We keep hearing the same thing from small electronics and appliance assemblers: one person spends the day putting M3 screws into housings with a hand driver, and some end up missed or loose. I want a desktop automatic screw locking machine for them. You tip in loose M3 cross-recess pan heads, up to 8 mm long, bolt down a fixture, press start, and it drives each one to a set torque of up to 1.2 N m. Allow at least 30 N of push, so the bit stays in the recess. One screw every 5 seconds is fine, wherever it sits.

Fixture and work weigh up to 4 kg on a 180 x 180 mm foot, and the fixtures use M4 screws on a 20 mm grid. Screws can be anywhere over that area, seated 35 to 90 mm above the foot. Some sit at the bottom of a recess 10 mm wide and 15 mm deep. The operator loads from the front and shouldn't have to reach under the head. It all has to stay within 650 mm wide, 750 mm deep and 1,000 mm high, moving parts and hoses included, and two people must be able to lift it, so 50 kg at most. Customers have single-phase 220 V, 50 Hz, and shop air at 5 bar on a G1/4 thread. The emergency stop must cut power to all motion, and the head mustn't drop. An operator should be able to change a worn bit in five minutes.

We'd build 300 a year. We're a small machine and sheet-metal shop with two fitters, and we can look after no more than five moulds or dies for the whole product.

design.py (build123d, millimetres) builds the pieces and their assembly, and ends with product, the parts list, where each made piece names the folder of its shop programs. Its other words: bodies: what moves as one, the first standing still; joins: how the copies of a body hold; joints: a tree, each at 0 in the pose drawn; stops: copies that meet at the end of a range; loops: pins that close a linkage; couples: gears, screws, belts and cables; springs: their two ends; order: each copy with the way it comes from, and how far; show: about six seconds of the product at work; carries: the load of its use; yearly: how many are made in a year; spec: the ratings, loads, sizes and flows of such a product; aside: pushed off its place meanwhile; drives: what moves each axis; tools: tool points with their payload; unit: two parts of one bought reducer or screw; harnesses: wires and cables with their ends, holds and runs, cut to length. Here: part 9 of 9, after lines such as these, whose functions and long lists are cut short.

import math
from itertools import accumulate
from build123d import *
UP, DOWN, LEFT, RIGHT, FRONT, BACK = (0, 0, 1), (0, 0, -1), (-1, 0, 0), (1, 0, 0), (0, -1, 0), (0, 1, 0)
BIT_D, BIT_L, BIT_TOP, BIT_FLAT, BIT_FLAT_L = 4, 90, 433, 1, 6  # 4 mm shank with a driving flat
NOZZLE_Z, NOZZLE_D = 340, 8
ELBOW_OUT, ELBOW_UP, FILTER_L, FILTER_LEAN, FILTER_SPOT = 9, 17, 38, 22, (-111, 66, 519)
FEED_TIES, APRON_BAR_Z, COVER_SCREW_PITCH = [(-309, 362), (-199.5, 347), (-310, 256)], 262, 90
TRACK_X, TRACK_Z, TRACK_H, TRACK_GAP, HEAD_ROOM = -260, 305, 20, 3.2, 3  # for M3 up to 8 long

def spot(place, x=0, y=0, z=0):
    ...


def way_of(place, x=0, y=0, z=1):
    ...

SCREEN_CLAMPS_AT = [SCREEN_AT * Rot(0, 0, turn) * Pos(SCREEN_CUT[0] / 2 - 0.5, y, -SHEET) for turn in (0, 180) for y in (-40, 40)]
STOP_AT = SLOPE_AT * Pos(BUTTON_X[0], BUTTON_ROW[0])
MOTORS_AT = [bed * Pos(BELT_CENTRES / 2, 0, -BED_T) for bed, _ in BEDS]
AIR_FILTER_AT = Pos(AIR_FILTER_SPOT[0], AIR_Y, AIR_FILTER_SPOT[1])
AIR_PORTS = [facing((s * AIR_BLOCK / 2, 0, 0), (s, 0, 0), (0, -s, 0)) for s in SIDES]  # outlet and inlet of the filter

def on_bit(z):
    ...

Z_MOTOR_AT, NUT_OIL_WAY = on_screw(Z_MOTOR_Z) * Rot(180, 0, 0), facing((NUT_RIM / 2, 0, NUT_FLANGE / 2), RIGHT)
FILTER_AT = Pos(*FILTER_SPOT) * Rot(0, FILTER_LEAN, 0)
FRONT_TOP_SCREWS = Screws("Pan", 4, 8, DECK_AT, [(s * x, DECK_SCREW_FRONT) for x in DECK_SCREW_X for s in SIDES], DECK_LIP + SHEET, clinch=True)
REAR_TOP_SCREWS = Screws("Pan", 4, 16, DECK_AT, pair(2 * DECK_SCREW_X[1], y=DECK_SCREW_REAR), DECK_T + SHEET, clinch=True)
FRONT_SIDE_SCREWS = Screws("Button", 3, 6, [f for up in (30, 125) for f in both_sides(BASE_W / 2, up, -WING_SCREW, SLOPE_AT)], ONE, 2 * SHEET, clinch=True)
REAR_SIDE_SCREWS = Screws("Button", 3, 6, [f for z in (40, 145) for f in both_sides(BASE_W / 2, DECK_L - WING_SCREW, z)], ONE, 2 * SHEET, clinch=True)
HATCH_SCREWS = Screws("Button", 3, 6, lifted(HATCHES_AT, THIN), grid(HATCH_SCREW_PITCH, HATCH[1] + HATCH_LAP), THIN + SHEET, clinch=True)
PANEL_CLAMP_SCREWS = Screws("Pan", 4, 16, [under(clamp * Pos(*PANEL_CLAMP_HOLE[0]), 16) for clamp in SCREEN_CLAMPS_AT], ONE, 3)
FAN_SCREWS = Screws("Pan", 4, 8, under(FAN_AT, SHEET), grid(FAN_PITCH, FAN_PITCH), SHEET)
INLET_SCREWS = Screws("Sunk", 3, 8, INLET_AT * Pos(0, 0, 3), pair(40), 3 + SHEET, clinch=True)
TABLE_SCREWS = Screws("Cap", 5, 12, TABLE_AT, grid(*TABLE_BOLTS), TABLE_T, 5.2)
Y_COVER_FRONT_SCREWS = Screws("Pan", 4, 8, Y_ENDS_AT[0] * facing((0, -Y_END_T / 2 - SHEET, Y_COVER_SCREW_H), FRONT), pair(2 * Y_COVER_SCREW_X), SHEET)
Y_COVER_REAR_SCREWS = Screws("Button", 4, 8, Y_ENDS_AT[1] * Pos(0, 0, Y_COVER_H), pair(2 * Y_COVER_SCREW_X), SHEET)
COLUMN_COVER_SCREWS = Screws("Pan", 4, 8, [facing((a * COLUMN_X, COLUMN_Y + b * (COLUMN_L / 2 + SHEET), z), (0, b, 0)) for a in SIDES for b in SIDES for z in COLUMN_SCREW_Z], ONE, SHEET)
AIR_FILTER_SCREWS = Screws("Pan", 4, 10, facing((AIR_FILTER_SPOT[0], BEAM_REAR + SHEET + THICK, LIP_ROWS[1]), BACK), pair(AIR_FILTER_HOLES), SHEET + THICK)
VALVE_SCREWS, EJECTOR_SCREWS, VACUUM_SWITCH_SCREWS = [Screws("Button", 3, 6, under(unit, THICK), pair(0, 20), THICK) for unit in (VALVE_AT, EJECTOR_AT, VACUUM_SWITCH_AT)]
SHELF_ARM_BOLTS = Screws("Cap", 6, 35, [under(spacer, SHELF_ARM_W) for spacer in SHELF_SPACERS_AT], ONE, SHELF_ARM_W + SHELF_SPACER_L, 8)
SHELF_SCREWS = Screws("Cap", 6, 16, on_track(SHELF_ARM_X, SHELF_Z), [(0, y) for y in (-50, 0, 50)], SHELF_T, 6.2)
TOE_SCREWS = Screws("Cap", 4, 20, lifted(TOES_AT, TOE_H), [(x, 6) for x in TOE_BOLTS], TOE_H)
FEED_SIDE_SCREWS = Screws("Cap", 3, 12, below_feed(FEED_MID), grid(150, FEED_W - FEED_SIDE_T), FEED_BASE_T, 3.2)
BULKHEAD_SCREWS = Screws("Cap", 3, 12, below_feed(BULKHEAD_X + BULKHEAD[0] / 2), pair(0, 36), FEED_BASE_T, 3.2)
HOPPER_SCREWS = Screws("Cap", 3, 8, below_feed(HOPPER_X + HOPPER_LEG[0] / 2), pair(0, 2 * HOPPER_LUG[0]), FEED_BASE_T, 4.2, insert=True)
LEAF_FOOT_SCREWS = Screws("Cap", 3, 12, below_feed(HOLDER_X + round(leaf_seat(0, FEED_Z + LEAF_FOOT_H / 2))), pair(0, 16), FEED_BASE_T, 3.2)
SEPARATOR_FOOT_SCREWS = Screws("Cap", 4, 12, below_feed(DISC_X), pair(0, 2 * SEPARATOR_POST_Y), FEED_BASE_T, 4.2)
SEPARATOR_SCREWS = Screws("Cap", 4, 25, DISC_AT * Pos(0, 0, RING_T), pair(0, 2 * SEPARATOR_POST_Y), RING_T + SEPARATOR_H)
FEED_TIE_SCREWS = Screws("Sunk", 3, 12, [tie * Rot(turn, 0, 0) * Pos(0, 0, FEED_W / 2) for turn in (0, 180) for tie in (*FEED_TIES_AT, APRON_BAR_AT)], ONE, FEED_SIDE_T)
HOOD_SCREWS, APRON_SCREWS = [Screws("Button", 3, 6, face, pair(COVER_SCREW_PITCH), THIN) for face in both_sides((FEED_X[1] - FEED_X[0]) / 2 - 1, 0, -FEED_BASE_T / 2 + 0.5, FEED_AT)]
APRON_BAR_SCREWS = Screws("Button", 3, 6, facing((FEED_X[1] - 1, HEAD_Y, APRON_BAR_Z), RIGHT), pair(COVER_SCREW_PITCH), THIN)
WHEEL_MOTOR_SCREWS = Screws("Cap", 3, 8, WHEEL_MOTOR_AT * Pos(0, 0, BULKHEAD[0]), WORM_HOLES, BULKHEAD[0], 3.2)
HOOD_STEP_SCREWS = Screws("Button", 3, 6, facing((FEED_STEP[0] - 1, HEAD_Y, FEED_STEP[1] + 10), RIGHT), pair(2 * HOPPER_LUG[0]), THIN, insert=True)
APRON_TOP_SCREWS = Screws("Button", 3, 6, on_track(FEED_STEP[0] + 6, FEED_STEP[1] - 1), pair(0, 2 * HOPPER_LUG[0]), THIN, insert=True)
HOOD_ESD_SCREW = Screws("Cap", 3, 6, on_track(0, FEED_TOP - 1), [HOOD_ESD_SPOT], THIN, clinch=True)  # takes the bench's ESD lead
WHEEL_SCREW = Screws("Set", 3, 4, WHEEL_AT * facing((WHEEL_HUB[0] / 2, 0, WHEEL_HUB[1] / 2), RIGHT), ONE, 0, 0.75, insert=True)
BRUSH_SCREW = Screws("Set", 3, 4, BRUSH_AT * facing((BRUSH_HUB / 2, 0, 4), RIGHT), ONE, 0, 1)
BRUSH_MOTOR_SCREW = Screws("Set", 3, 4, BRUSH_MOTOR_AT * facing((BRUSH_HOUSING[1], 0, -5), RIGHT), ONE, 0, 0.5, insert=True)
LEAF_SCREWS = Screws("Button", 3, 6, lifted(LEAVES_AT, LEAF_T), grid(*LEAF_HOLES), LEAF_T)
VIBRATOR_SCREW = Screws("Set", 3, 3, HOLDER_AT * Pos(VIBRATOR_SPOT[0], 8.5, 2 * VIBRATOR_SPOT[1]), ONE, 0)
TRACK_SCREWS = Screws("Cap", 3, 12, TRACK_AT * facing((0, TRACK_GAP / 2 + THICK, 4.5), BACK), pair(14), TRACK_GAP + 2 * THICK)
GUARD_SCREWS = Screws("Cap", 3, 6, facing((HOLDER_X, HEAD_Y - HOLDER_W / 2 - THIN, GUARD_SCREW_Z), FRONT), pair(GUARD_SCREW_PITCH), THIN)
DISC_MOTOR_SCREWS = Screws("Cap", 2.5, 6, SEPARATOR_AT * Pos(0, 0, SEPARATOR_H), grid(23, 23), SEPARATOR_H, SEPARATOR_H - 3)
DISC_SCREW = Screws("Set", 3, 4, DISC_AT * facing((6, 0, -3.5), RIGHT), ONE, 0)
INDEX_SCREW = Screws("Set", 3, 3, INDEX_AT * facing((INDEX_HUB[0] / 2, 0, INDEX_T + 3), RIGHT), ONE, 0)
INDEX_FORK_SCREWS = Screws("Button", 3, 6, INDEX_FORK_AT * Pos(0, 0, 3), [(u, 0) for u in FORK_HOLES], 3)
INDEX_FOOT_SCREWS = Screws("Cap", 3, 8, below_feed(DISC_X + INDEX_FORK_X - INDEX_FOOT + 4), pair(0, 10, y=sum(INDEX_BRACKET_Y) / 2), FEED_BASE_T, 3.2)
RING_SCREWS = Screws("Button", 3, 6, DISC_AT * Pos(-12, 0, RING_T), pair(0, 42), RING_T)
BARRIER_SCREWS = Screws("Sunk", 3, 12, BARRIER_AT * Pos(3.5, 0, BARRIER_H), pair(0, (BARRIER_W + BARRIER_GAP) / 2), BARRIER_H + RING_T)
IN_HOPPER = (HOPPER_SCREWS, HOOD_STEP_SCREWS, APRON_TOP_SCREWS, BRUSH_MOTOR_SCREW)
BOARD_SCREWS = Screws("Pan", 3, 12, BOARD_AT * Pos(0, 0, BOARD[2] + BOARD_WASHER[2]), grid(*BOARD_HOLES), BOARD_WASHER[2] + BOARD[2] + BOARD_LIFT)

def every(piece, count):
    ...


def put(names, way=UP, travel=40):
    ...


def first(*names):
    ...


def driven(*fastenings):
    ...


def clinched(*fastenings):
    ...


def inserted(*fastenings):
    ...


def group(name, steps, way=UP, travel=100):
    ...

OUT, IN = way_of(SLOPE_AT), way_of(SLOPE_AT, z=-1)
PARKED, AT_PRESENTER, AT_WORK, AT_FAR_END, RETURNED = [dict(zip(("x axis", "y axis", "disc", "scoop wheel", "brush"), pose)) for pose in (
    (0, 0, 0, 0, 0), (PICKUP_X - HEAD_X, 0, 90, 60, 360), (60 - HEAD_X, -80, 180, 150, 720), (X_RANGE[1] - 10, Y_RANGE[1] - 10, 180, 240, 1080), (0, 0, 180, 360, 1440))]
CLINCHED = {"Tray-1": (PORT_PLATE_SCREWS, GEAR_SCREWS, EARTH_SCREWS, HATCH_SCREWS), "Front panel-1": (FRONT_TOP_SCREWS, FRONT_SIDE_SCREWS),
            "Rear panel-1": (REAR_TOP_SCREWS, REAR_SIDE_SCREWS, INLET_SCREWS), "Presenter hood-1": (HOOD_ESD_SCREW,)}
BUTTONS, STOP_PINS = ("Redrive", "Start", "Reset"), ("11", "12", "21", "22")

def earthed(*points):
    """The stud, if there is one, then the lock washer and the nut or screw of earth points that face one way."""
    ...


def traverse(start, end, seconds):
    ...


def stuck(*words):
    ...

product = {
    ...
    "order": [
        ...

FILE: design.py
        put(["Air filter-1", "Air filter bowl-1"], BACK), *driven(AIR_FILTER_SCREWS), put("Air union-1", LEFT, 12),
        put(["Air valve-1", "Ejector-1", "Vacuum switch-1"], BACK, 60), *driven(VALVE_SCREWS, EJECTOR_SCREWS, VACUUM_SWITCH_SCREWS),
        put("Left column cover-1", LEFT), put("Right column cover-1", RIGHT), *driven(COLUMN_COVER_SCREWS),
        *group("front panel", [
            first("Front panel-1"), *clinched(*CLINCHED["Front panel-1"]), *earthed("front panel"), *stuck("button plug"), put(["Touch panel-1", "Touch overlay-1", "Display-1"], OUT),
            *[{"put": [name], "path": [way_of(at, z=2.2), way_of(at, 10, 0, 0)]} for name, at in zip(every("Panel clamp", 4), SCREEN_CLAMPS_AT)], *driven(PANEL_CLAMP_SCREWS),
            put(["Stop collar-1", "Stop head-1"], OUT), put("Stop contacts-1", IN),
            put([*every("Button body", 3), *[f"{name} button-1" for name in BUTTONS]], OUT), put(every("Button nut", 3), IN)], FRONT, 120),
        *driven(FRONT_TOP_SCREWS, FRONT_SIDE_SCREWS),
        *group("rear panel", [
            first("Rear panel-1"), *clinched(*CLINCHED["Rear panel-1"]), *earthed("rear panel"), *stuck("buzzer plug"),
            put(["Fan frame-1", "Fan rotor-1"], FRONT), put(["Mains inlet-1", "Buzzer-1", "DC socket-1"], BACK),
            *driven(FAN_SCREWS, INLET_SCREWS), put(["Buzzer nut-1", "Socket nut-1"], FRONT)], BACK),
        *driven(REAR_TOP_SCREWS, REAR_SIDE_SCREWS), *stuck("rear panel"), put("Side hatch-1", LEFT), put("Side hatch-2", RIGHT), *driven(HATCH_SCREWS),
        put("Y cover-1"), *driven(Y_COVER_FRONT_SCREWS, Y_COVER_REAR_SCREWS), put("Table-1"), *driven(TABLE_SCREWS),
        put(every("Shelf spacer", 2), LEFT), put("Shelf arm-1", LEFT), *driven(SHELF_ARM_BOLTS), *stuck("shelf"), put("Shelf-1"), *driven(SHELF_SCREWS),
        *group("presenter", [
            first("Presenter base-1"),
            *group("vibrator", [first("Rail holder-1"), put("Vibrator-1", BACK), *driven(VIBRATOR_SCREW), put("Leaf spring-1", LEFT), put("Leaf spring-2", RIGHT),
                                put("Leaf foot-1", FRONT), *driven(LEAF_SCREWS)]),
            *driven(LEAF_FOOT_SCREWS),
            *group("hopper", [first("Hopper-1"), *inserted(*IN_HOPPER), put(["Brush motor-1", "Brush motor shaft-1"], LEFT), *driven(BRUSH_MOTOR_SCREW),
                              put("Brush hub-1", LEFT), put("Bristles-1", LEFT), *driven(BRUSH_SCREW)]),
            *driven(HOPPER_SCREWS),
            put(["Front feed rail-1", "Rear feed rail-1"], LEFT, 110), put("Rail spacer-1"), *driven(TRACK_SCREWS), put("Head guard-1", RIGHT, 70), *driven(GUARD_SCREWS),
            *group("scoop", [first("Bulkhead-1"), put(["Scoop motor-1", "Scoop motor shaft-1"], LEFT), *driven(WHEEL_MOTOR_SCREWS), put("Scoop wheel-1", RIGHT), *inserted(WHEEL_SCREW), *driven(WHEEL_SCREW)], LEFT),
            *driven(BULKHEAD_SCREWS), put(every("Separator post", 2)), *driven(SEPARATOR_FOOT_SCREWS),
            *group("separator", [first("Separator block-1"), put(["Disc motor-1", "Disc motor shaft-1"], DOWN), *driven(DISC_MOTOR_SCREWS), put("Separator disc-1"), *driven(DISC_SCREW),
                                 put("Index wheel-1", DOWN), *driven(INDEX_SCREW)]),
            *group("index sensor", [first("Index bracket-1"), put("Home sensor-4", LEFT), *driven(INDEX_FORK_SCREWS)], RIGHT), *driven(INDEX_FOOT_SCREWS),
            put("Separator ring-1"), *driven(SEPARATOR_SCREWS), put("Sensor grommet-1", DOWN, 20), put("Screw sensor-1"), *driven(RING_SCREWS, BARRIER_SCREWS),
            *group("presenter board", [first("Presenter rear side-1"), put(every("Board spacer", 4), FRONT), put("Presenter board-1", FRONT), put(every("Board washer", 4), FRONT, 12),
                                       *driven(BOARD_SCREWS)], BACK),
            put([*every("Presenter tie", len(FEED_TIES)), "Apron bar-1"], FRONT, 130), put("Presenter front side-1", FRONT), *driven(FEED_SIDE_SCREWS, FEED_TIE_SCREWS),
            put("Hopper partition-1", UP, 75),
            *group("hood", [first("Presenter hood-1"), *clinched(HOOD_ESD_SCREW), *driven(HOOD_ESD_SCREW), put(["Potentiometer-1", "Potentiometer shaft-1"], DOWN), put("Potentiometer nut-1")], UP, 160),
            *group("apron", [first("Presenter apron-1"), put("DC socket-2", RIGHT), put("Socket nut-2", LEFT)], RIGHT),
            *driven(HOOD_SCREWS, HOOD_STEP_SCREWS, APRON_SCREWS, APRON_BAR_SCREWS, APRON_TOP_SCREWS)], LEFT, 220),
        put(every("Shelf clamp", 4)), *driven(TOE_SCREWS),
        put("DC plug-1", RIGHT, 12), put("Hopper lid-1"),
    ],
    "show": [
        {"move": {"start": 3}, "seconds": 0.2},
        *traverse(PARKED, AT_PRESENTER, 0.6),
        {"move": {"z axis": TRACK_Z + 0.5 - NOZZLE_Z, "start": 0}, "seconds": 0.4},
        {"move": {"z axis": 0}, "seconds": 0.4},
        *traverse(AT_PRESENTER, AT_WORK, 0.8),
        {"move": {"z axis": -88, "bit": 360}, "seconds": 0.6},
        {"move": {"z axis": -98, "nozzle": 5, "float": 5, "bit": 2160}, "seconds": 0.8},
        {"move": {"z axis": 0, "nozzle": 0, "float": 0}, "seconds": 0.6},
        *traverse(AT_WORK, AT_FAR_END, 0.8),
        *traverse(AT_FAR_END, RETURNED, 1.2),
    ],
    "spec": {
        "size": [535, 580, 805], "grams": 40000,
        "volts": 220, "watts": 350,
        "mates": [["Front panel-1", "22 hole", spot(STOP_AT), OUT], ["Air filter-1", "G1/4 port", spot(AIR_FILTER_AT * AIR_PORTS[1]), list(RIGHT)],
                  ["Z motor plate-1", "NEMA 23 mount", spot(Z_MOTOR_AT), list(UP)],
                  ["Deck-1", "NEMA 23 mount", spot(MOTORS_AT[0]), list(DOWN)], ["Beam-1", "NEMA 23 mount", spot(MOTORS_AT[1]), list(BACK)]],
        "flows": [{"of": "vacuum", "bar": -0.85, "in": spot(on_bit(NOZZLE_Z + 1)), "out": spot(FILTER_AT, z=FILTER_L / 2), "bore": 2}],
        "loads": [{"on": "Bit-1", "newtons": 40, "way": list(UP), "at": spot(on_bit(BIT_TOP - BIT_L))}, {"joint": "bit", "newton_metres": 1.6}],
    },
}
